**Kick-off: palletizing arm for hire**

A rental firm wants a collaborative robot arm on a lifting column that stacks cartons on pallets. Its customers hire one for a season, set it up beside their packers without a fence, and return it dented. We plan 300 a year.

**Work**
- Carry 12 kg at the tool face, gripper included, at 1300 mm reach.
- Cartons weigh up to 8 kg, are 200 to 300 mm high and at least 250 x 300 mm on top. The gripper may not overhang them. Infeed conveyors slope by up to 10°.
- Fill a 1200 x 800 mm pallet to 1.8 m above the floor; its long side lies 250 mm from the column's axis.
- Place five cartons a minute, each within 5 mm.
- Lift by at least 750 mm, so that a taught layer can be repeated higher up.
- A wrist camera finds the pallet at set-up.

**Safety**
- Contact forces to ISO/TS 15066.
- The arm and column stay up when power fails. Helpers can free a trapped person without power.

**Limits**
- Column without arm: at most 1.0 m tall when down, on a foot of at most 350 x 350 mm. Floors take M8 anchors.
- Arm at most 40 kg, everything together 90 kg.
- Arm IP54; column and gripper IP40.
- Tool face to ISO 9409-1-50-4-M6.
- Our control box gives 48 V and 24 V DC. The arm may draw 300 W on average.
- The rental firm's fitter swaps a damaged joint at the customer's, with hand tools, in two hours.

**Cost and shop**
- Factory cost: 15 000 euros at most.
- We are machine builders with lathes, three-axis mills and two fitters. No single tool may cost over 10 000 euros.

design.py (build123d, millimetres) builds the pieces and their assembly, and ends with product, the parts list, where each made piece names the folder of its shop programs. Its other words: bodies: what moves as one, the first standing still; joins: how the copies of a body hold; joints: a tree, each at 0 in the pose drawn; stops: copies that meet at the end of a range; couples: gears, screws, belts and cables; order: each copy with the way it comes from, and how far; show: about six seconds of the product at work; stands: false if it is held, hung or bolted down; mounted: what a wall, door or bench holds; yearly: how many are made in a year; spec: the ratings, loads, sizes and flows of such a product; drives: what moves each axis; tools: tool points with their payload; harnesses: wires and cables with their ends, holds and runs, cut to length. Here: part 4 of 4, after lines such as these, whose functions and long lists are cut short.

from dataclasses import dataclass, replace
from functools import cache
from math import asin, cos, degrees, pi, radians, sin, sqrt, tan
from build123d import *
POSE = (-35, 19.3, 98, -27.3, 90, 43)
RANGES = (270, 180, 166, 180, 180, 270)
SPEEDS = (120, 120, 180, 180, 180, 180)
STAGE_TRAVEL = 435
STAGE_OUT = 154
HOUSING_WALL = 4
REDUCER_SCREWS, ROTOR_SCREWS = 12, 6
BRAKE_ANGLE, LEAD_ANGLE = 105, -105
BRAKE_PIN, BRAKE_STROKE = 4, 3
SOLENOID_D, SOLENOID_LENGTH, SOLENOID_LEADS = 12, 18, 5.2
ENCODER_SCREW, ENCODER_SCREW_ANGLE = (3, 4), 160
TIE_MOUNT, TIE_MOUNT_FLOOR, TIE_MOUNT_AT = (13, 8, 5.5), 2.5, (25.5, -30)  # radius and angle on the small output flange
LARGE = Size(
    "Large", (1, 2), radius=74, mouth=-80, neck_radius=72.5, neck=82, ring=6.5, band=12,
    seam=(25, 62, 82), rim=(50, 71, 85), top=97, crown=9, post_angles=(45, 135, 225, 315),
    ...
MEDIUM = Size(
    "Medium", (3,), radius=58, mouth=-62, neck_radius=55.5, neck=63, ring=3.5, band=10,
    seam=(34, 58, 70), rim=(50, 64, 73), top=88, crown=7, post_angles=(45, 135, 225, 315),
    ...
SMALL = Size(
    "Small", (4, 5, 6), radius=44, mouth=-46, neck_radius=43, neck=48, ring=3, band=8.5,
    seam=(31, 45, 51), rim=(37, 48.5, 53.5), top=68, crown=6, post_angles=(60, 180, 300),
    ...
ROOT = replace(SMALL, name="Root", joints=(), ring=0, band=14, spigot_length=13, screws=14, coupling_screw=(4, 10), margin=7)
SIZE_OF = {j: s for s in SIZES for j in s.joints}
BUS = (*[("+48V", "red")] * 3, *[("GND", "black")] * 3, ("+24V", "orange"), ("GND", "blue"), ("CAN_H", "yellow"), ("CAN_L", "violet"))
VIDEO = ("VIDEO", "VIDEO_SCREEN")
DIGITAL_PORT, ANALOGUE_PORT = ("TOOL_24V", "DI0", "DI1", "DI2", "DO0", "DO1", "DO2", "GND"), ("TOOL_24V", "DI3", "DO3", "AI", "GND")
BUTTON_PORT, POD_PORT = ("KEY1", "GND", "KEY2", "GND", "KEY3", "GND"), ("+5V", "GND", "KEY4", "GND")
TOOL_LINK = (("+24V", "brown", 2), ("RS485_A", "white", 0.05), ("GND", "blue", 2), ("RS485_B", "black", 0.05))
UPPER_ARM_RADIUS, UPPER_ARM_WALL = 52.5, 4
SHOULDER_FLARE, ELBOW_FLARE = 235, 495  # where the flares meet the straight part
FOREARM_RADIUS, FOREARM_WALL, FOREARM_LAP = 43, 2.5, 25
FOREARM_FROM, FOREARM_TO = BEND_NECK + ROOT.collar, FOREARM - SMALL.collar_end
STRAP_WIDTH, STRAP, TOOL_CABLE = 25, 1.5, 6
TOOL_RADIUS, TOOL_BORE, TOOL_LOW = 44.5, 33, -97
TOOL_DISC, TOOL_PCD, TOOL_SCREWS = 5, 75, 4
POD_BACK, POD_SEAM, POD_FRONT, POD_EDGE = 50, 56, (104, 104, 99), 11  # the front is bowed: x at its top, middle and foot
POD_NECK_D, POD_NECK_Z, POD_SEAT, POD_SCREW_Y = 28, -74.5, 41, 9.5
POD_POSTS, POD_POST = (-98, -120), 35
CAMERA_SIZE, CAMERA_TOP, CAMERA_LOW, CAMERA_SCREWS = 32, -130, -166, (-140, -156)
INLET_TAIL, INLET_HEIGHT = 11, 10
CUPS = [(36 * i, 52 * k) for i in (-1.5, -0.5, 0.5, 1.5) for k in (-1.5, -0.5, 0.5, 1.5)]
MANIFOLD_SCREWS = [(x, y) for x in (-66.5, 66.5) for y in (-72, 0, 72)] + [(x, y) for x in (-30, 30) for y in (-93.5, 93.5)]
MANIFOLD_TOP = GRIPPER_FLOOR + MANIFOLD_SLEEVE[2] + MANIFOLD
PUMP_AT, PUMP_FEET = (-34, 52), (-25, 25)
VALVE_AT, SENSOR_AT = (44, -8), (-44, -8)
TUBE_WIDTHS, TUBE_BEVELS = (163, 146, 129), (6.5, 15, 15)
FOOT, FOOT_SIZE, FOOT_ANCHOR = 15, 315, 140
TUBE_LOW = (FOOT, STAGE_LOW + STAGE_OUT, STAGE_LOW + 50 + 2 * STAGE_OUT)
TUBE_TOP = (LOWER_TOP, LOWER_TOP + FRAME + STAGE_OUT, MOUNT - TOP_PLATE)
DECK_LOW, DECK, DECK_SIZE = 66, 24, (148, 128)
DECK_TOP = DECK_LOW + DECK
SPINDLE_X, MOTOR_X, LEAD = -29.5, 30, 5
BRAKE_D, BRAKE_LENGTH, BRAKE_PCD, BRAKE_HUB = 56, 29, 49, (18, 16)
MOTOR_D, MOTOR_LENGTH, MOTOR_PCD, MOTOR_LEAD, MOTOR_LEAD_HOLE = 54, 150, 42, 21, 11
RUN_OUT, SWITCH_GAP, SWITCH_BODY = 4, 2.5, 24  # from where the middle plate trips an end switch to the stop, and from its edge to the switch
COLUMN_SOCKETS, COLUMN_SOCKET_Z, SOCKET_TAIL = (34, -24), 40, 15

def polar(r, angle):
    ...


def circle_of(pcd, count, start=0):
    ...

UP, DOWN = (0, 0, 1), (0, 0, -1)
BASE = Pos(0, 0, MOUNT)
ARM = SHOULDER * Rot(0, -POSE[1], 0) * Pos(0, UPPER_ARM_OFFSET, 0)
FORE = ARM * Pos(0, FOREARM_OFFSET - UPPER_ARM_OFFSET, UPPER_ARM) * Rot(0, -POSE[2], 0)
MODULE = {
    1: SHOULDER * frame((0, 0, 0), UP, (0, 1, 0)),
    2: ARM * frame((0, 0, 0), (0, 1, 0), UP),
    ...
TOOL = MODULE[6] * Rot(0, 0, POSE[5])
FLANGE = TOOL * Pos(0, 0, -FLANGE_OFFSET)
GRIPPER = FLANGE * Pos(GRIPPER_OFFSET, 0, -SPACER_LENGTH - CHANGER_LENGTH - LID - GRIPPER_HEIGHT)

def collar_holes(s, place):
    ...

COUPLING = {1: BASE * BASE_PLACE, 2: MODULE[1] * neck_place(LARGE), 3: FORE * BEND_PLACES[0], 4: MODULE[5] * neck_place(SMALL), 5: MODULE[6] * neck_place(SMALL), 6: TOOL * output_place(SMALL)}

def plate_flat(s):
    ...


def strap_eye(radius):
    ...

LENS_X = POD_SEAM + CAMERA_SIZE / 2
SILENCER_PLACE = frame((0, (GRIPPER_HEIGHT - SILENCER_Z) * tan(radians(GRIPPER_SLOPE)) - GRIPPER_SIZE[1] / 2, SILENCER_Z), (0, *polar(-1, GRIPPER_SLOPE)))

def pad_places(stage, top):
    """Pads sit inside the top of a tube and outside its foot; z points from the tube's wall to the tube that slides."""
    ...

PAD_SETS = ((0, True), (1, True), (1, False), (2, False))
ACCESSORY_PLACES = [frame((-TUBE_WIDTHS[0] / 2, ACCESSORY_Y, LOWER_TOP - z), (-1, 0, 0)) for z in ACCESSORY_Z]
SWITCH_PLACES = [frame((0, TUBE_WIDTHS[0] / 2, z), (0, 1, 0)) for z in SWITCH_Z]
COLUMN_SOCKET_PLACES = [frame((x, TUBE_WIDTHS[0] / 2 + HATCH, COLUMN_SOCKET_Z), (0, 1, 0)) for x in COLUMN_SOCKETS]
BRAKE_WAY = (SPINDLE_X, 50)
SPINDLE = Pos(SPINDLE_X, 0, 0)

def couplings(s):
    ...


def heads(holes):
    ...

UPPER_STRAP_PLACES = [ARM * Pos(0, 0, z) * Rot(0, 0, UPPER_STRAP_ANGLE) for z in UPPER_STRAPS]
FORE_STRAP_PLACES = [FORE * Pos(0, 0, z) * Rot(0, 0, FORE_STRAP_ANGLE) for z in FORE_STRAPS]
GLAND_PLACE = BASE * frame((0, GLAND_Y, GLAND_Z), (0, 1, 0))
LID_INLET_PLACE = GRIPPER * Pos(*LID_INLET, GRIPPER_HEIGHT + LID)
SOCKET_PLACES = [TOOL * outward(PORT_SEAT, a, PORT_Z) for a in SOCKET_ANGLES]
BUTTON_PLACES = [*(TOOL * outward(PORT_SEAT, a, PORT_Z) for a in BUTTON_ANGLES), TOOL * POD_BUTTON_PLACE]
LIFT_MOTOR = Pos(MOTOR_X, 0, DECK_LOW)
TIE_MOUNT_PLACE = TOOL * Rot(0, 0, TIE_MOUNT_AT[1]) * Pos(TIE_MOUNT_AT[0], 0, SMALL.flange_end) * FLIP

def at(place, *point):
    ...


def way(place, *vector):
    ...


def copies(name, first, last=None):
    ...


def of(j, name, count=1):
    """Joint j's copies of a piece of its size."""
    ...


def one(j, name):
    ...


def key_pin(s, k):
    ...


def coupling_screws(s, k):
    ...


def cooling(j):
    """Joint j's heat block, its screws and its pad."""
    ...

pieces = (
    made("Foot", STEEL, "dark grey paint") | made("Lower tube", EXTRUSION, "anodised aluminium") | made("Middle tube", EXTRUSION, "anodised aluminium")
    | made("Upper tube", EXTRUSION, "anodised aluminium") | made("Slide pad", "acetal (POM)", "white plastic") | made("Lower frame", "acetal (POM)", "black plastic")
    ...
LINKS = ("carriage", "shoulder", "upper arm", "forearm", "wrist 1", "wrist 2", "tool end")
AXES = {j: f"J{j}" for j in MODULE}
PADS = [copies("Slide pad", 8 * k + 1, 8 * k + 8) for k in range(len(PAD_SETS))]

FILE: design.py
TOOL_END = [*(f"{n}-1" for n in ("Tie mount", "Tie mount screw", "Tool body", "Tool band", "Light ring", "Tool flange", "Tool board", "Button nut", "Pod back", "Camera", "Pod gasket", "Pod cover",
                                 "Camera window", "Tool spacer", "Spacer dowel", "Quick changer", "Gripper lid", "Gripper inlet", "Gripper body", "Silencer", "Manifold gasket",
                                 "Manifold plate", "Vacuum pump", "Release valve", "Vacuum sensor", "Gripper board")),
            *(c for n, count in {"Tool flange screw": TOOL_SCREWS, "Board standoff": 8, "Board screw": 8, "Tool socket": 2, "Button": 4, "Pod screw": 2, "Pod post": 2, "Camera screw": 2,
                                 "Pod cover screw": 2, "Spacer screw": 4, "Changer screw": 4, "Changer dowel": 2, "Hanger screw": 4, "Lid screw": 4, "Suction cup": len(CUPS),
                                 "Manifold screw": len(MANIFOLD_SCREWS), "Manifold sleeve": len(MANIFOLD_SCREWS), "Pump screw": 2}.items() for c in copies(n, count))]
bodies = {
    "column foot": ["Foot-1"],
    "lift rotor": ["Lift rotor-1", "Motor pulley-1", "Motor pulley screws-1"],
    "inner screw": ["Inner ball screw-1", "Spindle pulley-1", "Spindle key-1", "Pulley screw-1", "Brake key-1", "Spindle brake rotor-1", "Spindle lock nut-1", *copies("Spindle bearing inner ring", 2)],
    "middle stage": ["Middle tube-1", "Middle plate-1", "Middle frame-1", "Lower ball nut-1", *PADS[1], *PADS[2], *copies("Frame screw", 5, 8), *copies("Middle plate screw", 4),
                     *copies("Middle plate dowel", 2), *copies("Ball nut screw", 4)],
    "hollow screw": ["Hollow ball screw-1"],
    "carriage": ["Upper tube-1", "Upper plate-1", "Upper ball nut-1", "Top plate-1", "Base-1", "Base gland-1", *PADS[3], *copies("Upper plate screw", 4), *copies("Ball nut screw", 5, 8),
                 *copies("Top plate screw", 4), *copies("Base dowel", 2), *copies("Base washer", 4), *copies("Base bolt", 4)],
    "shoulder": [],
    "upper arm": ["Upper arm-1", "Large tube band-1", "Medium tube band-1", *copies("Upper arm strap", 2), key_pin(LARGE, 2), key_pin(MEDIUM, 1), *coupling_screws(LARGE, 2), *coupling_screws(MEDIUM, 1)],
    "forearm": ["Elbow bend-1", "Forearm tube-1", "Root spigot-1", "Forearm spigot-1", "Root tube band-1", "Small tube band-1", *copies("Forearm pin", 2), *copies("Forearm strap", 2),
                key_pin(ROOT, 0), key_pin(SMALL, 3), *coupling_screws(ROOT, 0), *coupling_screws(SMALL, 3)],
    "wrist 1": [],
    "wrist 2": [],
    "tool end": TOOL_END,
}
joins = [*([pad, ("Lower tube-1", "Middle tube-1", "Upper tube-1")[stage], "press"] for (stage, _), pads in zip(PAD_SETS, PADS) for pad in pads),
         *([ring, "Deck-1", "press"] for ring in copies("Spindle bearing outer ring", 2)),
         *([ring, "Inner ball screw-1", "press"] for ring in copies("Spindle bearing inner ring", 2)),  # the journal is ground k5 and drawn at its nominal size
         *([dowel, "Top plate-1", "press"] for dowel in copies("Base dowel", 2)), ["Spacer dowel-1", "Tool spacer-1", "press"],
         ["Changer dowel-1", "Tool spacer-1", "press"], ["Changer dowel-2", "Gripper lid-1", "press"], ["Motor lead bush-1", "Motor slide-1", "press"],
         *([dowel, "Middle tube-1", "press"] for dowel in copies("Middle plate dowel", 2)),
         [key_pin(LARGE, 2), "Upper arm-1", "press"], [key_pin(MEDIUM, 1), "Upper arm-1", "press"],
         *(join for k, spigot, key in ((1, "Root spigot-1", key_pin(ROOT, 0)), (2, "Forearm spigot-1", key_pin(SMALL, 3)))
           for join in ([spigot, "Forearm tube-1", "glue"], [key, spigot, "press"], [f"Forearm pin-{k}", spigot, "press"],
                        [f"Upper arm strap-{k}", "Upper arm-1", "tie"], [f"Forearm strap-{k}", "Forearm tube-1", "tie"])),  # the straps close by hook and loop
         ["Camera window-1", "Pod cover-1", "glue"], ["Light ring-1", "Tool body-1", "glue"]]  # clear silicone, which seals both
LIFT_RANGE = [-STAGE_OUT, STAGE_TRAVEL - STAGE_OUT]
joints = [{"name": "lift", "type": "slide", "on": "column foot", "moves": "middle stage", "at": [0, 0, TUBE_TOP[0]], "axis": UP, "range": LIFT_RANGE},
          {"name": "upper stage", "type": "slide", "on": "middle stage", "moves": "carriage", "at": [0, 0, TUBE_TOP[1]], "axis": UP, "range": LIFT_RANGE},
          {"name": "inner screw", "type": "hinge", "on": "column foot", "moves": "inner screw", "at": [SPINDLE_X, 0, DECK_TOP], "axis": UP},
          {"name": "hollow screw", "type": "hinge", "on": "middle stage", "moves": "hollow screw", "at": [SPINDLE_X, 0, TUBE_LOW[1] + 24], "axis": UP},
          {"name": "lift rotor", "type": "hinge", "on": "column foot", "moves": "lift rotor", "at": at(LIFT_MOTOR), "axis": UP}]
couples = [{"follows": "inner screw", "drive": "lift", "ratio": -360 / LEAD, "between": ["Inner ball screw-1", "Lower ball nut-1"], "unit": True},
           {"follows": "hollow screw", "drive": "inner screw", "ratio": 1, "between": ["Hollow ball screw-1", "Inner ball screw-1"], "unit": True},
           {"follows": "upper stage", "drive": "hollow screw", "ratio": -LEAD / 360, "between": ["Upper ball nut-1", "Hollow ball screw-1"], "unit": True},
           {"follows": "lift rotor", "drive": "inner screw", "between": ["Motor pulley-1", "Spindle pulley-1"], "belt": "Belt-1"}]
stops = [{"joint": "lift", "at": LIFT_RANGE[0], "between": ["Lower ball nut-1", "Inner ball screw-1"]}, {"joint": "lift", "at": LIFT_RANGE[1], "between": ["Hollow ball screw-1", "Inner ball screw-1"]}]
# The lift is rated at the middle stage: the arm rises twice as fast, with half the force.
drives = [{"joint": "lift", "by": ["Lift motor-1", "Lift rotor-1"], "rated": 2800, "peak": 5600, "speed": 40, "brake": True}]

for j, s in SIZE_OF.items():
    k, posts, place = s.joints.index(j), len(s.posts), MODULE[j]
    housed, driven = (LINKS[j], LINKS[j - 1]) if s is LARGE else (LINKS[j - 1], LINKS[j])
    rotor, ratchet, brake, pin, solenoid = f"J{j} rotor", f"J{j} ratchet", f"J{j} brake", f"Brake pin-{j}", f"Brake solenoid-{j}"
    first_screw = sum(len(SIZE_OF[i].posts) for i in range(1, j)) + 1
    bodies[housed] += [*(one(j, n) for n in ("housing", "cap gasket", "cap", "reducer", "seal", "stator", "bearing outer ring", "wave washer", "motor plate", "drive board", "cable bridge")), solenoid, *sum(cooling(j), []),
                       *of(j, "reducer screw", REDUCER_SCREWS), *of(j, "standoff", posts), *of(j, "cap post", posts), *copies("Cap screw", first_screw, first_screw + posts - 1)]
    bodies[driven] += [*(one(j, n) for n in ("reducer output", "output flange", "cable tube", "output encoder ring", "cable bush", "joint ring")), key_pin(s, k), f"Encoder screw-{2 * j}",
                       *of(j, "output screw", REDUCER_SCREWS), *coupling_screws(s, k), *(of(j, "joint band") if j < 6 else [])]
    bodies[rotor] = [*(one(j, n) for n in ("wave generator", "rotor shaft", "rotor", "disc spring", "circlip", "bearing inner ring", "motor encoder ring")),
                     *of(j, "rotor screw", ROTOR_SCREWS), *of(j, "friction washer", 2), f"Encoder screw-{2 * j - 1}"]
    bodies[ratchet], bodies[brake] = of(j, "ratchet"), [pin]
    joins += [[one(j, a), one(j, b), how] for a, b, how in (
        ("stator", "housing", "glue"), ("rotor", "rotor shaft", "glue"), ("cable tube", "output flange", "press"), ("cap gasket", "cap", "glue"), ("seal", "housing", "press"),
        ("bearing inner ring", "rotor shaft", "press"), ("cable bush", "cable tube", "press"), ("circlip", "rotor shaft", "snap"))]
    joins += [[key_pin(s, k), one(j, "output flange"), "press"], *([[f"Thermal pad-{j}", f"Heat block-{j}", "glue"]] if s.heat else []),
              [one(j, "joint ring"), ("Base-1", "Large housing-1", "Elbow bend-1", "Small housing-2", "Small housing-3", "Tool body-1")[j - 1], "glue"]]
    axis = way(place, 0, 0, -1 if j in (2, 3, 5) else 1)
    joints += [{"name": AXES[j], "type": "hinge", "on": LINKS[j - 1], "moves": LINKS[j], "at": at(place, 0, 0, s.seat), "axis": axis, "range": [-RANGES[j - 1] - POSE[j - 1], RANGES[j - 1] - POSE[j - 1]]},
               {"name": rotor, "type": "hinge", "on": housed, "moves": rotor, "at": at(place, 0, 0, s.plate_low), "axis": axis},
               {"name": ratchet, "type": "hinge", "on": rotor, "moves": ratchet, "at": at(place, 0, 0, s.ratchet_low + s.ratchet / 2), "axis": axis, "holds_by": [of(j, "friction washer", 2)[0], one(j, "ratchet")]},
               {"name": brake, "type": "slide", "on": housed, "moves": brake, "at": at(place, *s.brake, s.plate_top), "axis": way(place, *DOWN), "range": [0, BRAKE_STROKE], "holds_by": [solenoid, pin]}]  # by its coil at one end and its spring at the other
    couples.append({"follows": rotor, "drive": AXES[j], "ratio": -s.turns if s is LARGE else s.turns, "between": [one(j, "wave generator"), one(j, "reducer output")], "unit": True})
    stops += [{"joint": brake, "at": end, "between": [pin, solenoid]} for end in (0, BRAKE_STROKE)]
    drives.append({"joint": AXES[j], "by": [one(j, "stator"), one(j, "rotor")], "rated": s.rated, "peak": s.peak, "speed": SPEEDS[j - 1], "brake": True})


# The product: order of assembly

def put(what, come=None, travel=40):
    return {"put": [what] if isinstance(what, str) else what, **({"from": list(come), "travel": travel} if come else {})}


def aside(name, steps, come=None, travel=40):
    return [{"group": name, "steps": steps}, put("@" + name, come, travel)]


def one_by_one(names, places, travel=30):
    return [put(name, way(place), travel) for name, place in zip(names, places)]


def keyed(s, k):
    return put(key_pin(s, k), way(couplings(s)[k], 1, 0, 0), 12)


def coupled(s, k):
    """The screws of a coupling, crosswise."""
    steps = one_by_one(coupling_screws(s, k), [couplings(s)[k] * head for head in heads(collar_holes(s, Location()))], s.coupling_screw[1] + 2)
    return [steps[(i + across) % s.screws] for i in range(0, s.screws, 2) for across in (0, s.screws // 2)]


def module_steps(j):
    s = SIZE_OF[j]
    rear, front, posts = way(MODULE[j]), way(MODULE[j], *DOWN), len(s.posts)
    own = lambda *names: [one(j, n) for n in names]
    ring, washers = {1: 2, 5: 4, 6: 5}.get(j), of(j, "friction washer", 2)
    disc = lambda name, k: aside(f"J{j} {name}", [put(own(name)), put(f"Encoder screw-{k}", way(MODULE[j], *polar(1, ENCODER_SCREW_ANGLE), 0), 16)], rear, 80)
    return [put(own("housing")), put(own("stator"), front, 110),
            *aside(f"J{j} gearing", [put(own("reducer", "reducer output", "wave generator")),
                                     *aside(f"J{j} shaft", [put(own("rotor shaft")), put(own("rotor"), front)], rear, 20),
                                     put(of(j, "rotor screw", ROTOR_SCREWS), rear, 60)], front, 120),
            put(of(j, "reducer screw", REDUCER_SCREWS), front), put(own("seal"), front, 15),
            *(put(copy, rear, 80) for copy in (one(j, "disc spring"), washers[0], one(j, "ratchet"), washers[1], one(j, "circlip"))),
            # The bearing is pressed on by its inner ring, with the wave generator standing on a mandrel.
            put(own("bearing inner ring", "bearing outer ring"), rear, 80), put(own("wave washer"), rear, 80),
            *aside(f"J{j} plate", [put(own("motor plate")), put([f"Brake solenoid-{j}", f"Brake pin-{j}"], rear, 15), *(put(names, rear, 20) for names in cooling(j))], rear, 80),
            put(of(j, "standoff", posts), rear, 80),
            *aside(f"J{j} output", [put(own("output flange")), put(own("cable tube"), rear), keyed(s, s.joints.index(j))], front, 140),
            put(of(j, "output screw", REDUCER_SCREWS), front, 20), *([put("Tie mount-1", front, 10), put("Tie mount screw-1", front, 15)] if j == 6 else []),
            *disc("motor encoder ring", 2 * j - 1), put(own("drive board"), rear, 80), put(of(j, "cap post", posts), rear, 80),
            *disc("output encoder ring", 2 * j), put(own("cable bush"), rear, 80), put(own("cable bridge"), rear, 80),
            *([put(one(ring, "joint ring"), way(COUPLING[ring]), 25)] if ring else [])]


def cap_steps(j):
    first = sum(len(SIZE_OF[i].posts) for i in range(1, j)) + 1
    return [*aside(f"J{j} cap", [put(one(j, "cap")), put(one(j, "cap gasket"), way(MODULE[j], *DOWN))], way(MODULE[j]), 70),
            put(copies("Cap screw", first, first + len(SIZE_OF[j].posts) - 1), way(MODULE[j]), 20)]


def nut_screws(first, rise):
    return [{"put": [f"Ball nut screw-{first + k}"], "path": [[0, 0, rise], [*p, 0]]} for k, p in enumerate(circle_of(320, 4, 45))]


def tube_steps(name, stage):
    return [put(name), *(step for (k, top), pads in zip(PAD_SETS, PADS) if k == stage for step in one_by_one(pads, pad_places(k, top), 6))]


POD_WAY = way(TOOL, 1, 0, 0)
order = [
    *aside("column", [
        put("Foot-1"),
        *aside("lift drive", [
            put("Deck-1"), *(put([f"Spindle bearing inner ring-{k}", f"Spindle bearing outer ring-{k}"], UP) for k in (1, 2)),
            put(["Spindle brake-1", "Spindle brake rotor-1"], UP), put(copies("Spindle brake screw", 3), UP),
            *aside("spindle", [put(["Inner ball screw-1", "Lower ball nut-1", "Hollow ball screw-1", "Upper ball nut-1"]), put("Middle plate-1", DOWN, 280),
                               *nut_screws(1, 20), put("Upper plate-1", UP, 330), *nut_screws(5, -20), put("Brake key-1", (0, -1, 0), 8),
                               *aside("upper stage", tube_steps("Upper tube-1", 2), UP, 330),
                               *aside("middle stage", [*tube_steps("Middle tube-1", 1), put(copies("Middle plate dowel", 2), DOWN, 12)], UP, 900), put(copies("Middle plate screw", 4), DOWN),
                               # These are tightened through the middle plate with the two stages run together, when the hollow screw has centred the upper nut.
                               put(copies("Upper plate screw", 4), DOWN, 240)], UP, 100),
            put("Spindle lock nut-1", DOWN),
            *aside("lift motor", [put("Motor slide-1"), put("Motor lead bush-1", DOWN, 10), put(["Lift motor-1", "Lift rotor-1"], UP, 60), put(copies("Lift motor screw", 4), DOWN)], DOWN, 160),
            put(copies("Slide washer", 2), (0, 1, 0)), put(copies("Slide screw", 2), (0, 1, 0)),
            put("Spindle key-1", (0, -1, 0), 8), put(["Spindle pulley-1", "Motor pulley-1", "Motor pulley screws-1"], DOWN),
            {"put": ["Belt-1"], "in_place": "wound"},  # endless: it is slipped on with the motor slid in
            put("Pulley screw-1", (0, 1, 0), 10), put(copies("Deck post", 4), DOWN, 10)], UP),
        # The deck's screws are run in loosely. They are tightened with the finished column run down, when the lower nut has centred the spindle.
        put(copies("Deck washer", 4), DOWN), put(copies("Deck screw", 4), DOWN, 90),
        *aside("lower stage", tube_steps("Lower tube-1", 0) + one_by_one(copies("Blanking screw", 3), ACCESSORY_PLACES, 8), UP, 1180), put(copies("Foot screw", 4), DOWN),
        put(copies("End switch", 2), (0, 1, 0), 10),
        *aside("hatch", [put("Belt hatch-1"), put(["Servo inlet-1", "Brake inlet-1"], (0, 1, 0))], (0, 1, 0)), put(copies("Hatch screw", 4), (0, 1, 0)),
        put("Lower frame-1", UP, 360), put("Middle frame-1", UP, 200), put(copies("Frame screw", 8), UP, 15),
        put("Top plate-1", UP), put(copies("Top plate screw", 4), UP), put(copies("Base dowel", 2), UP)]),
    *aside("base", [put("Base-1"), put(one(1, "joint ring"), UP), put("Base gland-1", way(GLAND_PLACE))], UP),
    put(copies("Base washer", 4), UP, 70), put(copies("Base bolt", 4), UP, 90),
    *aside("J1", module_steps(1), UP), *coupled(LARGE, 0),
    *aside("J2", module_steps(2), way(COUPLING[2])), *coupled(LARGE, 1),
    *aside("upper arm", [put("Upper arm-1"), keyed(LARGE, 2), keyed(MEDIUM, 1)], way(ARM)), *coupled(LARGE, 2),
    *aside("J3", module_steps(3), way(ARM)), *coupled(MEDIUM, 1),
    *aside("bend", [put("Elbow bend-1"), put(one(3, "joint ring"), way(COUPLING[3]))], way(COUPLING[3], *DOWN)), *coupled(MEDIUM, 0),
    *aside("forearm", [put("Forearm tube-1"), put("Root spigot-1", way(FORE, *DOWN)), put("Forearm spigot-1", way(FORE)), put(copies("Forearm pin", 2), way(FORE, 0, 1, 0), 10),
                       keyed(ROOT, 0), keyed(SMALL, 3)], way(FORE)), *coupled(ROOT, 0),
    *aside("J4", module_steps(4), way(FORE)), *coupled(SMALL, 3),
    *aside("J5", module_steps(5), way(COUPLING[4], *DOWN)), *coupled(SMALL, 0),
    *aside("J6", module_steps(6), way(COUPLING[5], *DOWN)), *coupled(SMALL, 1),
    *aside("tool body", [
        put("Tool body-1"), put(one(6, "joint ring"), UP), *one_by_one(copies("Tool socket", 2) + copies("Button", 3), SOCKET_PLACES + BUTTON_PLACES),
        *aside("camera", [put("Pod back-1"), put("Camera-1", POD_WAY), put(copies("Camera screw", 2), way(TOOL, -1, 0, 0)), put(copies("Pod post", 2), POD_WAY)], POD_WAY),
        put(copies("Pod screw", 2), POD_WAY)], DOWN), *coupled(SMALL, 2),
    put("Light ring-1", DOWN, 15),
    *aside("tool flange", [put("Tool flange-1"), put(copies("Board standoff", 4), UP), put("Tool board-1", UP), put(copies("Board screw", 4), UP)], DOWN, 90),
    put(copies("Tool flange screw", TOOL_SCREWS), DOWN),
    put("Pod gasket-1", POD_WAY, 50),

    *aside("pod cover", [put("Pod cover-1"), put("Camera window-1", DOWN), put("Button-4", way(BUTTON_PLACES[3])), put("Button nut-1", way(BUTTON_PLACES[3], *DOWN), 12)], POD_WAY, 50),
    put(copies("Pod cover screw", 2), POD_WAY),
    *(step for j in MODULE for step in cap_steps(j)),
    # The bands are closed rings: each waits on its link while the coupling is screwed, and is then stretched over the heads
    {"put": [*(one(j, "joint band") for j in range(1, 6)), "Tool band-1", "Large tube band-1", "Medium tube band-1", "Root tube band-1", "Small tube band-1"], "in_place": "opened"},
    *aside("spacer", [put("Tool spacer-1"), put("Spacer dowel-1", UP), put("Changer dowel-1", DOWN)], DOWN), put(copies("Spacer screw", 4), DOWN, 70),
    put("Quick changer-1", DOWN), put(copies("Changer screw", 4), DOWN, 50),
    *aside("gripper lid", [put("Gripper lid-1"), put("Changer dowel-2", UP), put("Gripper inlet-1", UP)], DOWN), put(copies("Hanger screw", 4), DOWN),
    *aside("gripper", [
        put("Gripper body-1"), put("Silencer-1", way(GRIPPER * SILENCER_PLACE)), put("Manifold gasket-1", UP, 60), put(copies("Manifold sleeve", len(MANIFOLD_SCREWS)), UP, 60),
        put("Manifold plate-1", UP, 60), put(copies("Manifold screw", len(MANIFOLD_SCREWS)), UP, 60), put(["Release valve-1", "Vacuum sensor-1", *copies("Board standoff", 5, 8)], UP, 60),
        put("Vacuum pump-1", UP, 60), put(copies("Pump screw", 2), UP, 60), put("Gripper board-1", UP, 60), put(copies("Board screw", 5, 8), UP, 60),
        put(copies("Suction cup", len(CUPS)), DOWN)], DOWN),
    put(copies("Lid screw", 4), UP, 20),
    {"put": copies("Upper arm strap", 2) + copies("Forearm strap", 2), "in_place": "wound"},
]


# The product: wiring
#
# Supply rails, all from the control box, which stands apart and holds all that is on mains:
#   48 V, 6.3 A as a rule and 31 A for moments, behind a slow 8 A fuse and a braking resistor: motors and brakes. Arm cable, then from drive board to drive board,
#     on three contacts each way (9 A in the wrist). Each brake has a 0.25 A fuse on its board.
#   24 V, 2 A: the boards' logic, and the tool sockets behind a 1.5 A fuse. The same way.
#   48 V, 7 A behind a slow 8 A fuse, and 24 V, 1 A: the column's servo and its spindle brake, at two inlets of different coding in its hatch. Each end switch has its own cable.
#   24 V, 2 A: the gripper, by the tool cable outside the arm, which plugs into its lid.
# Drivers and inputs:
#   J1 to J6: each motor on J3 of its drive board (three half bridges), each brake on J4; both encoders are read by chips on that board.
#     A brake's 24 V coil gets the full 48 V for 0.1 s to pull its pin, and is then held at half duty.
#     At power-up the output's disc tells the motor's turn, and the motor's disc the fine angle. The whole turns of J1 and J6 are stored; without power their brakes keep them.
#   Buttons on J4 and J5 of the tool board; the camera's supply on its J5; the lamps are on the board.
#   The camera's video goes to the control box by a coaxial line, a section of which lies in each harness. J5 and J6 of each drive board pass it on, as do J6 and J7 of the tool board.
#   Pump, release valve and vacuum sensor on J2, J3 and J4 of the gripper board.
#   The lift's servo carries its own driver, encoder and brake. The box lets the spindle brake fall at rest, and as soon as the servo loses its load.
# Stop: at the emergency stop on the hand controller the drives slow the arm, then the box's contactors open both 48 V rails and the spindle brake's, and all brakes fall in.
# Logic and vacuum stay on 24 V. If power fails, each motor brakes through its bridges and feeds its solenoid until it has nearly stopped.
# To free a person without power, one helper holds the link while another takes off the joint's cap and pulls the knob on its solenoid.
# The column is wound up by the hexagon under its screw, with its two plugs pulled and the belt hatch off.

def plug(board, ref, **more):
    return {"board": board, "ref": ref, **more}


def lead(copy, place, point, out, row, pitch=1.5, by="lead"):
    return {"on": copy, "by": by, "at": at(place, *point), "out": way(place, *out), "row": way(place, *row), "pitch": pitch}


def led(place, *points):
    return [at(place, *p) for p in points]


def loop_top(s):
    """How high the wires rise under the cap."""
    return s.bridge_top + s.headroom / 2


def neck_gap(s):
    return (max(plate_flat(s), s.board_flat) + s.radius - HOUSING_WALL) / 2


def through_shaft(j, side=0):
    s = SIZE_OF[j]
    return led(MODULE[j], (side, 0, s.tube_top), (side, 0, s.flange_end))


def through_neck(j, side=0):
    s = SIZE_OF[j]
    return led(MODULE[j], (neck_gap(s), side, s.board), (neck_gap(s) + 2, side, s.board / 3))


def bridge_tie(j, shaft):
    """Where the harness from the shaft, or from the neck, is tied on its way over the bridge to its socket."""
    s = SIZE_OF[j]
    start, socket = Vector(0 if shaft else neck_gap(s), 0), Vector(*s.sockets[not shaft])
    point = start + (socket - start) * (0.5 if shaft else (start.X - s.posts[0][0]) / (start.X - socket.X))
    return {"tie": one(j, "cable bridge"), "at": at(MODULE[j], point.X, point.Y, s.bridge_top + BUNDLE[s] / 2), "along": way(MODULE[j], *(socket - start).normalized())}


def bus_wires(power, amps):
    """From end a to end b; amps is what the 48 V rail carries, on three pins. All are fine-stranded, and the CAN wires are twisted as a pair."""
    gauges, loads = (power,) * 6 + (24, 24, 24, 24), (round(amps / 3, 1),) * 6 + (2, 2, 0.05, 0.05)
    return [[net, f"a.{pin}", f"b.{pin}", f"AWG{gauge} {colour} PTFE", load] for pin, ((net, colour), gauge, load) in enumerate(zip(BUS, gauges, loads), 1) if load]


def coax(start, end, pin=1):
    """A section of the camera's line; its screen goes on through the plugs' shells."""
    return {"kind": "torsion-rated micro coax 50 ohm", "d": COAX, "from": start, "to": end, "cores": [[VIDEO[0], str(pin), "1", "white", 0.01]]}


def coax_plug(board, ref, place, angle, **more):
    return plug(board, ref, exit=way(place, *polar(1, angle), 0), keyed="both camera sockets are joined pin to pin", **more)


def joint_coax(j, shaft, **more):
    return coax_plug(one(j, "drive board"), "J5" if shaft else "J6", MODULE[j], 45 if shaft else -45, **more)


def link_harness(j, length, power, amps, between=()):
    """From the board of joint j to that of the next. J1 and J2 take their supply through the shaft, the others through the neck."""
    here, there, later = SIZE_OF[j], SIZE_OF[j + 1], {"after": f"@J{j + 1}"}
    by_shaft, into_shaft = here is not LARGE, there is LARGE
    points = [*(through_shaft if by_shaft else through_neck)(j), *between, *(through_shaft if into_shaft else through_neck)(j + 1)[::-1]]
    return {"name": f"J{j} to J{j + 1}", **later, "wires": bus_wires(power, amps), "holds": {"ta": bridge_tie(j, by_shaft) | later, "tb": bridge_tie(j + 1, into_shaft) | later},
            "runs": [["a", TAILS[here][not by_shaft], "ta"], {"via": ["ta", length, *points, "tb"], "cover": "twisted"}, ["tb", TAILS[there][not into_shaft], "b"],
                     ["va", COAX_TAILS[here][not by_shaft], "ta"], ["tb", COAX_TAILS[there][not into_shaft], "vb"]], "cables": [coax("va", "vb")],
            "ends": {"a": plug(one(j, "drive board"), "J1" if by_shaft else "J2", keyed=ALIKE, **later), "va": joint_coax(j, by_shaft, **later),
                     "b": plug(one(j + 1, "drive board"), "J1" if into_shaft else "J2", fitted_in_place=True, keyed=ALIKE, **later), "vb": joint_coax(j + 1, into_shaft, **later)}}


def module_harnesses(j):
    s, place, board = SIZE_OF[j], MODULE[j], one(j, "drive board")
    (mx, my), (bx, by), (x, y), (motor_length, brake_length) = *s.sockets[2:], polar(s.lead_radius, LEAD_ANGLE), LEAD_LENGTHS[s]
    toward = Vector(bx, by) - Vector(*s.brake)
    crown = Vector(*s.brake, s.plate_top + SOLENOID_LENGTH)
    mouth = crown + toward.normalized() * SOLENOID_LEADS
    return [{"name": f"J{j} motor", "after": board,
             "ends": {"m": lead(one(j, "stator"), place, (x, y, s.stack_top + s.stator[3]), UP, (*polar(1, LEAD_ANGLE + 90), 0), PHASE_WIRES[s][1]), "b": plug(board, "J3", fitted_in_place=True, amps=PHASE_WIRES[s][2])},
             "runs": [["m", motor_length, *led(place, (x, y, s.board + 6), ((x + mx) / 2, (y + my) / 2, loop_top(s))), "b"]],
             "wires": [[net, f"m.{k}", f"b.{k}", f"AWG{PHASE_WIRES[s][0]} {colour} PTFE", s.amps] for k, (net, colour) in enumerate(zip("UVW", ("red", "white", "black")), 1)]},
            {"name": f"J{j} brake", "after": board,
             "ends": {"m": lead(f"Brake solenoid-{j}", place, mouth, UP, toward.normalized().rotate(Axis.Z, 90)), "b": plug(board, "J4")},
             "runs": [["m", brake_length, at(place, *((mouth + crown + toward) / 2 + Vector(0, 0, 9))), "b"]],
             "wires": [["BRAKE_48V", "m.1", "b.1", "AWG26 red PTFE", 0.09], ["BRAKE", "m.2", "b.2", "AWG26 black PTFE", 0.09]]}]


def port_harness(k, ref, nets, length):
    pins = {str(pin): at(SOCKET_PLACES[k], *polar(2.2, pin * 360 / len(nets)), -11) for pin in range(1, len(nets) + 1)}
    return {"name": f"Tool socket {k + 1}", "after": "@tool body", "runs": [["s", length, "b"]],
            "ends": {"s": lead(f"Tool socket-{k + 1}", SOCKET_PLACES[k], (0, 0, -11), DOWN, SIDEWAYS) | {"pins": pins}, "b": plug("Tool board-1", ref, fitted_in_place=True)},
            "wires": [[net, f"s.{pin}", f"b.{pin}", f"AWG26 {COLOURS[pin - 1]} PTFE", 1.5 if pin in (1, len(nets)) else 0.1] for pin, net in enumerate(nets, 1)]}


def gripper_harness(copy, point, out, ref, nets, gauge, amps, length):
    return {"name": copy[:-2], "after": "Gripper board-1", "ends": {"u": lead(copy, GRIPPER, point, out, (0, 1, 0), 2), "b": plug("Gripper board-1", ref)}, "runs": [["u", length, "b"]],
            "wires": [[net, f"u.{pin}", f"b.{pin}", f"AWG{gauge} {COLOURS[pin - 1]}", amps] for pin, net in enumerate(nets, 1)]}


def switch_harness(k, net, x, heights, lengths):
    holds = {f"t{i}": {"by": "tape", "on": "Lower tube-1", "at": [x, TUBE_WIDTHS[0] / 2 + 2, z], "along": DOWN} for i, z in enumerate(heights)}
    return {"name": f"End switch {k}", "holds": holds, "runs": [["s", *(step for pair in zip(lengths, [*holds, "box"]) for step in pair)]],
            "ends": {"s": {"on": f"End switch-{k}", "by": "M8 3", "at": at(SWITCH_PLACES[k - 1], 0, 0, SWITCH_BODY), "out": (0, 1, 0), "exit": DOWN},
                     "box": {"by": "open", "at": [x, FOOT_SIZE / 2 + 20, FOOT + 3], "out": (0, -1, 0)}},
            "cables": [{"kind": "2x0.25 sensor cable", "d": 3.6, "from": "s", "to": "box", "cores": [["+24V", "1", "1", "brown", 0.02], [net, "3", "3", "blue", 0.02]]}]}


def grip(copy, place, point, along):
    return {"by": copy, "at": at(place, *point), "along": way(place, *along)}


SIDEWAYS = (1, 0, 0)
ALIKE = "both bus sockets carry the same nets on the same pins"
COLOURS = ("brown", "white", "blue", "black", "grey", "pink", "violet", "orange")
PHASE_WIRES = {LARGE: (14, 2.7, 24), MEDIUM: (14, 2.7, 24), SMALL: (20, 1.5, 7)}  # gauge, pitch at the stator, and amps of a contact: BLZP 5.08HC or JST VH
BUNDLE, TAILS = {LARGE: 6, MEDIUM: 6, SMALL: 4.6}, {LARGE: (35, 44), MEDIUM: (26, 32), SMALL: (19, 16)}  # across a harness, and from its tie to its plug: shaft side, neck side
COAX, COAX_TAILS = 0.81, {LARGE: (70, 55), MEDIUM: (55, 42), SMALL: (38, 44)}
FOREARM_WAY = led(FORE, (0, 12, 12), (0, 0, FOREARM_FROM), (0, 0, FOREARM_TO))
TOOL_CURL = led(TOOL, *((*polar(r, angle), SMALL.flange_end - drop) for r, angle, drop in ((8, 305, 10), (17, 255, 14), (28, 205, 14), (29, 155, 12), (29, 105, 10), (29, 55, 8), (25, 10, 7))))
LEAD_LENGTHS = {LARGE: (135, 26), MEDIUM: (105, 26), SMALL: (70, 24)}
LIFT_CORES = (("+48V", "AWG18 red", 7), ("GND", "AWG18 black", 7), ("CAN_H", "AWG24 yellow", 0.05), ("CAN_L", "AWG24 violet", 0.05))
ARM_WIRES = bus_wires(18, 8)
harnesses = [
    {"name": "Arm cable", "after": "@J1",  # 3 m to its plug at the control box; only the hanging loop is drawn
     "ends": {"box": {"by": "open", "at": [-390, 205, 530], "out": DOWN}, "a": {"by": "strip", "at": at(GLAND_PLACE, 0, 0, -42), "along": way(GLAND_PLACE, *DOWN), "body": "carriage"},
              "b": plug(one(1, "drive board"), "J1", fitted_in_place=True, keyed=ALIKE), "vb": joint_coax(1, True)},
     "holds": {"gland": grip("Base gland-1", GLAND_PLACE, (0, 0, 22), DOWN), "tb": bridge_tie(1, True)},
     "runs": [["box", 1680, [-370, 205, 280], [-250, 210, 180], [-120, 220, 340], [-67, 225, 600], [-5, 235, 970], [0, 215, 1180], "gland", 64, "a"],
              {"via": ["a", 305, at(BASE, 0, 12, 36), *through_shaft(1)[::-1], "tb"], "cover": "twisted"}, ["tb", TAILS[LARGE][0], "b"], ["tb", COAX_TAILS[LARGE][0], "vb"]],
     "cables": [{"kind": "10x0.75 screened hybrid robot cable", "d": 13, "from": "box", "to": "a",
                 "cores": [[net, a[2:], a[2:], f"{colour} {0.75 if k < 6 else 0.25} mm2", amps] for k, ((net, a, _, _, amps), (_, colour)) in enumerate(zip(ARM_WIRES, BUS))]
                 + [[VIDEO[0], str(len(BUS) + 1), str(len(BUS) + 1), "white", 0.01]]},
                coax("a", "vb", len(BUS) + 1)],
     "wires": ARM_WIRES},
    link_harness(1, 305, 18, 8),
    link_harness(2, 705, 20, 8, led(ARM, (0, 20, SHOULDER_FLARE), (0, 20, ELBOW_FLARE))),
    link_harness(3, 810, 22, 8, FOREARM_WAY),
    link_harness(4, 205, 22, 6.6),
    link_harness(5, 205, 22, 3.3),
    # It curls round under the output flange to its tie, so that J6's twist spreads over that length; the loop behind the tie lets the tool flange come off.
    {"name": "J6 to tool", "after": "@tool body", "wires": bus_wires(22, 0), "cables": [coax("va", "vb")],
     "ends": {"a": plug(one(6, "drive board"), "J1", fitted_in_place=True, keyed=ALIKE), "b": plug("Tool board-1", "J1"),
              "va": joint_coax(6, True), "vb": coax_plug("Tool board-1", "J6", TOOL, 150)},
     "holds": {"ta": bridge_tie(6, True), "tb": {"tie": "Tie mount-1", "at": at(TIE_MOUNT_PLACE, 0, 0, TIE_MOUNT[2] + 1.5), "along": way(TIE_MOUNT_PLACE, 0, 1, 0)}},
     "runs": [["a", TAILS[SMALL][0], "ta"], {"via": ["ta", 300, *through_shaft(6), *TOOL_CURL, "tb"], "cover": "twisted"},
              ["tb", 85, *led(TOOL, (11, -21, -64), (-2, -12, -62), (-12, -2, -64)), "b"],
              ["va", COAX_TAILS[SMALL][0], "ta"], ["tb", 80, *led(TOOL, (11, -19, -68), (-3, -4, -76), (-5, 6, -85)), "vb"]]},
    *(harness for j in MODULE for harness in module_harnesses(j)),
    port_harness(0, "J2", DIGITAL_PORT, 65),
    port_harness(1, "J3", ANALOGUE_PORT, 68),
    {"name": "Buttons", "after": "@tool body",
     "ends": {"b": plug("Tool board-1", "J4"), **{f"k{k}": lead(f"Button-{k}", BUTTON_PLACES[k - 1], (0, 0, -11), DOWN, SIDEWAYS, 2.5, "solder") for k in (1, 2, 3)}},
     "runs": [[f"k{k}", 70, "b"] for k in (1, 2, 3)],
     "wires": [wire for k in (1, 2, 3) for wire in ([f"KEY{k}", f"k{k}.1", f"b.{2 * k - 1}", f"AWG28 {COLOURS[k]} PTFE", 0.01], ["GND", f"k{k}.2", f"b.{2 * k}", "AWG28 black PTFE", 0.01])]},
    {"name": "Pod", "after": "@tool body",
     "ends": {"b": plug("Tool board-1", "J5", fitted_in_place=True), "c": lead("Camera-1", TOOL, (LENS_X, 10, CAMERA_TOP), UP, SIDEWAYS, 1), "k": lead("Button-4", BUTTON_PLACES[3], (0, 0, -11), DOWN, SIDEWAYS, 2.5, "solder"),
              "vb": coax_plug("Tool board-1", "J7", TOOL, -30), "vc": {"on": "Camera-1", "by": "U.FL", "at": at(TOOL, LENS_X + 8, -10, CAMERA_TOP), "out": UP, "exit": way(TOOL, -1, 0, 0)}},
     "holds": {"y": {"tie": "Pod post-1", "at": at(TOOL, POD_SEAM + POD_POST / 2, 0, POD_POSTS[0] + 4.6), "along": POD_WAY}},
     "runs": [["b", 104, *led(TOOL, (TOOL_BORE, 0, POD_NECK_Z), (POD_SEAM, 0, POD_NECK_Z)), "y", 46, "c"], ["y", 55, "k"],
              ["vb", 112, *led(TOOL, (20, -9, -86), (16, -17, -78), (14, -6, -74), (TOOL_BORE, -2, POD_NECK_Z), (POD_SEAM, -2, POD_NECK_Z)), "y",
               68, *led(TOOL, (84, -8, -102), (70, -12, -114), (68, -10, -124)), "vc"]],
     "cables": [coax("vb", "vc")],
     "wires": [[net, f"b.{pin}", f"c.{pin}" if pin < 3 else f"k.{pin - 2}", f"AWG28 {COLOURS[pin - 1]} PTFE", 0.4 if pin < 3 else 0.01] for pin, net in enumerate(POD_PORT, 1)]},
    {"name": "Tool cable",
     "ends": {"box": {"by": "open", "at": [-440, 170, 530], "out": (0.6, 0, -0.8)}, "a": {"on": "Gripper inlet-1", "by": "M8 4", "at": at(LID_INLET_PLACE, 0, 0, INLET_HEIGHT), "out": UP, "exit": way(GRIPPER, -1, 0, 0)}},
     "holds": {**{f"arm{k}": grip(f"Upper arm strap-{k}", p, (strap_eye(UPPER_ARM_RADIUS), 0, 0), UP) for k, p in enumerate(UPPER_STRAP_PLACES, 1)},
               **{f"fore{k}": grip(f"Forearm strap-{k}", p, (strap_eye(FOREARM_RADIUS), 0, 0), UP) for k, p in enumerate(FORE_STRAP_PLACES, 1)}},
     "runs": [["box", 2340, [-390, 170, 220], [-290, 170, 90], [-200, 170, 320], [-84, 170, 600], [50, 170, 860], [130, 150, 1140], [180, 105, 1350], [160, 100, 1435], [91, 125, 1554], "arm1", 205, "arm2",
               530, [-21, 188, 1940], [-57, 195, 2025], [-114, 210, 2052], [-165, 225, 2037], [-225, 255, 1983], "fore1", 306, "fore2",
               950, [-541, 633, 1818], [-604, 767, 1858], [-676, 810, 1824], [-701, 795, 1771], [-693, 743, 1698], [-652, 641, 1634], [-615, 539, 1569], "a"]],
     "cables": [{"kind": "4x0.34 robot cable", "d": TOOL_CABLE, "from": "box", "to": "a", "cores": [[net, str(k), str(k), colour, amps] for k, (net, colour, amps) in enumerate(TOOL_LINK, 1)]}]},
    {"name": "Gripper inlet", "after": "@gripper lid", "runs": [["a", 80, "b"]],
     "ends": {"a": lead("Gripper inlet-1", LID_INLET_PLACE, (0, 0, -INLET_TAIL), DOWN, SIDEWAYS), "b": plug("Gripper board-1", "J1", fitted_in_place=True)},
     "wires": [[net, f"a.{k}", f"b.{k}", f"0.34 mm2 {colour} flex", amps] for k, (net, colour, amps) in enumerate(TOOL_LINK, 1)]},
    gripper_harness("Vacuum pump-1", (PUMP_AT[0] + 76, PUMP_AT[1], MANIFOLD_TOP + 25), SIDEWAYS, "J2", ("+24V", "PUMP"), 22, 1.9, 90),
    gripper_harness("Release valve-1", (VALVE_AT[0] - 9, VALVE_AT[1], MANIFOLD_TOP + 26), (-1, 0, 0), "J3", ("+24V", "VALVE"), 26, 0.1, 30),
    gripper_harness("Vacuum sensor-1", (SENSOR_AT[0] + 6.5, SENSOR_AT[1], MANIFOLD_TOP + 26), SIDEWAYS, "J4", ("+5V", "VACUUM", "GND"), 26, 0.01, 30),
    {"name": "Lift servo", "after": "@lift drive",
     "ends": {"m": lead("Lift motor-1", LIFT_MOTOR, (MOTOR_LEAD, 0, 0), DOWN, (0, 1, 0), 2.2), "s": lead("Servo inlet-1", COLUMN_SOCKET_PLACES[0], (0, 0, -SOCKET_TAIL), DOWN, SIDEWAYS, 2.6, "solder")},
     "runs": [["m", 118, [56, 10, 42], [52, 32, 30], [36, 46, 32], "s"]], "wires": [[net, f"m.{k}", f"s.{k}", kind, amps] for k, (net, kind, amps) in enumerate(LIFT_CORES, 1)]},
    {"name": "Spindle brake", "after": "@lift drive",
     "ends": {"m": lead("Spindle brake-1", SPINDLE, (0, BRAKE_D / 2, DECK_TOP + 20), (0, 1, 0), SIDEWAYS),
              "s": lead("Brake inlet-1", COLUMN_SOCKET_PLACES[1], (0, 0, -SOCKET_TAIL), DOWN, SIDEWAYS, 2.6, "solder")},
     "runs": [["m", 120, [*BRAKE_WAY, DECK_TOP], [*BRAKE_WAY, DECK_LOW], [-40, 56, 42], "s"]],
     "wires": [["LIFT_BRAKE", "m.1", "s.1", "AWG24 brown PTFE", 0.5], ["GND", "m.2", "s.3", "AWG24 blue PTFE", 0.5]]},
    # Each goes on to the control box; only its first stretch is drawn
    switch_harness(1, "LIFT_LOW", 0, [], [145]),
    switch_harness(2, "LIFT_HIGH", 60, [480, 360, 240, 120], [120, 122, 122, 122, 160]),
]

ARM_GRAMS = 32800
COLUMN_GRAMS, GRIPPER_GRAMS = 42000, 4000


def reach(shoulder, elbow):
    """A move that keeps the gripper level."""
    return {"J2": shoulder, "J3": elbow, "J4": -shoulder - elbow}


product = {
    "name": "Palletizing collaborative robot arm on a lifting column",
    "yearly": 300,
    "pieces": pieces,
    "bodies": bodies,
    "joins": joins,
    "joints": joints,
    "couples": couples,
    "stops": stops,
    "drives": drives,
    "tools": [{"on": "Tool flange-1", "at": at(FLANGE), "payload_kg": 12}],  # this includes the 4 kg of gripper that are drawn, which leaves 8 kg for a carton
    "order": order,
    "harnesses": harnesses,
    "show": [{"move": {**reach(-8, -6), "lift": 30}, "seconds": 0.8},
             {"move": {**reach(14, -2), "J1": 140, "J6": -90, "J5": -15, "lift": -70}, "seconds": 2.5},
             {"move": {**reach(38, 2), "J5": 0, "lift": -120}, "seconds": 1.3},
             {"move": {**reach(0, -8), "lift": -50}, "seconds": 1.8},
             {"move": {**reach(-2, -6), "J1": 0, "J6": 0, "lift": 60}, "seconds": 2.8},
             {"move": {**reach(20, -16), "lift": 100}, "seconds": 1}],
    "spec": {"grams": ARM_GRAMS + COLUMN_GRAMS + GRIPPER_GRAMS, "volts": 48, "watts": 300, "mates": [["Tool flange-1", "PCD 50"]],
             "loads": [{"on": "Gripper body-1", "newtons": 80, "way": DOWN, "at": at(GRIPPER)}],
             "ip": 54},  # of the arm; column and gripper are IP40
    "stands": False,
    "mounted": ["Foot-1"],
}
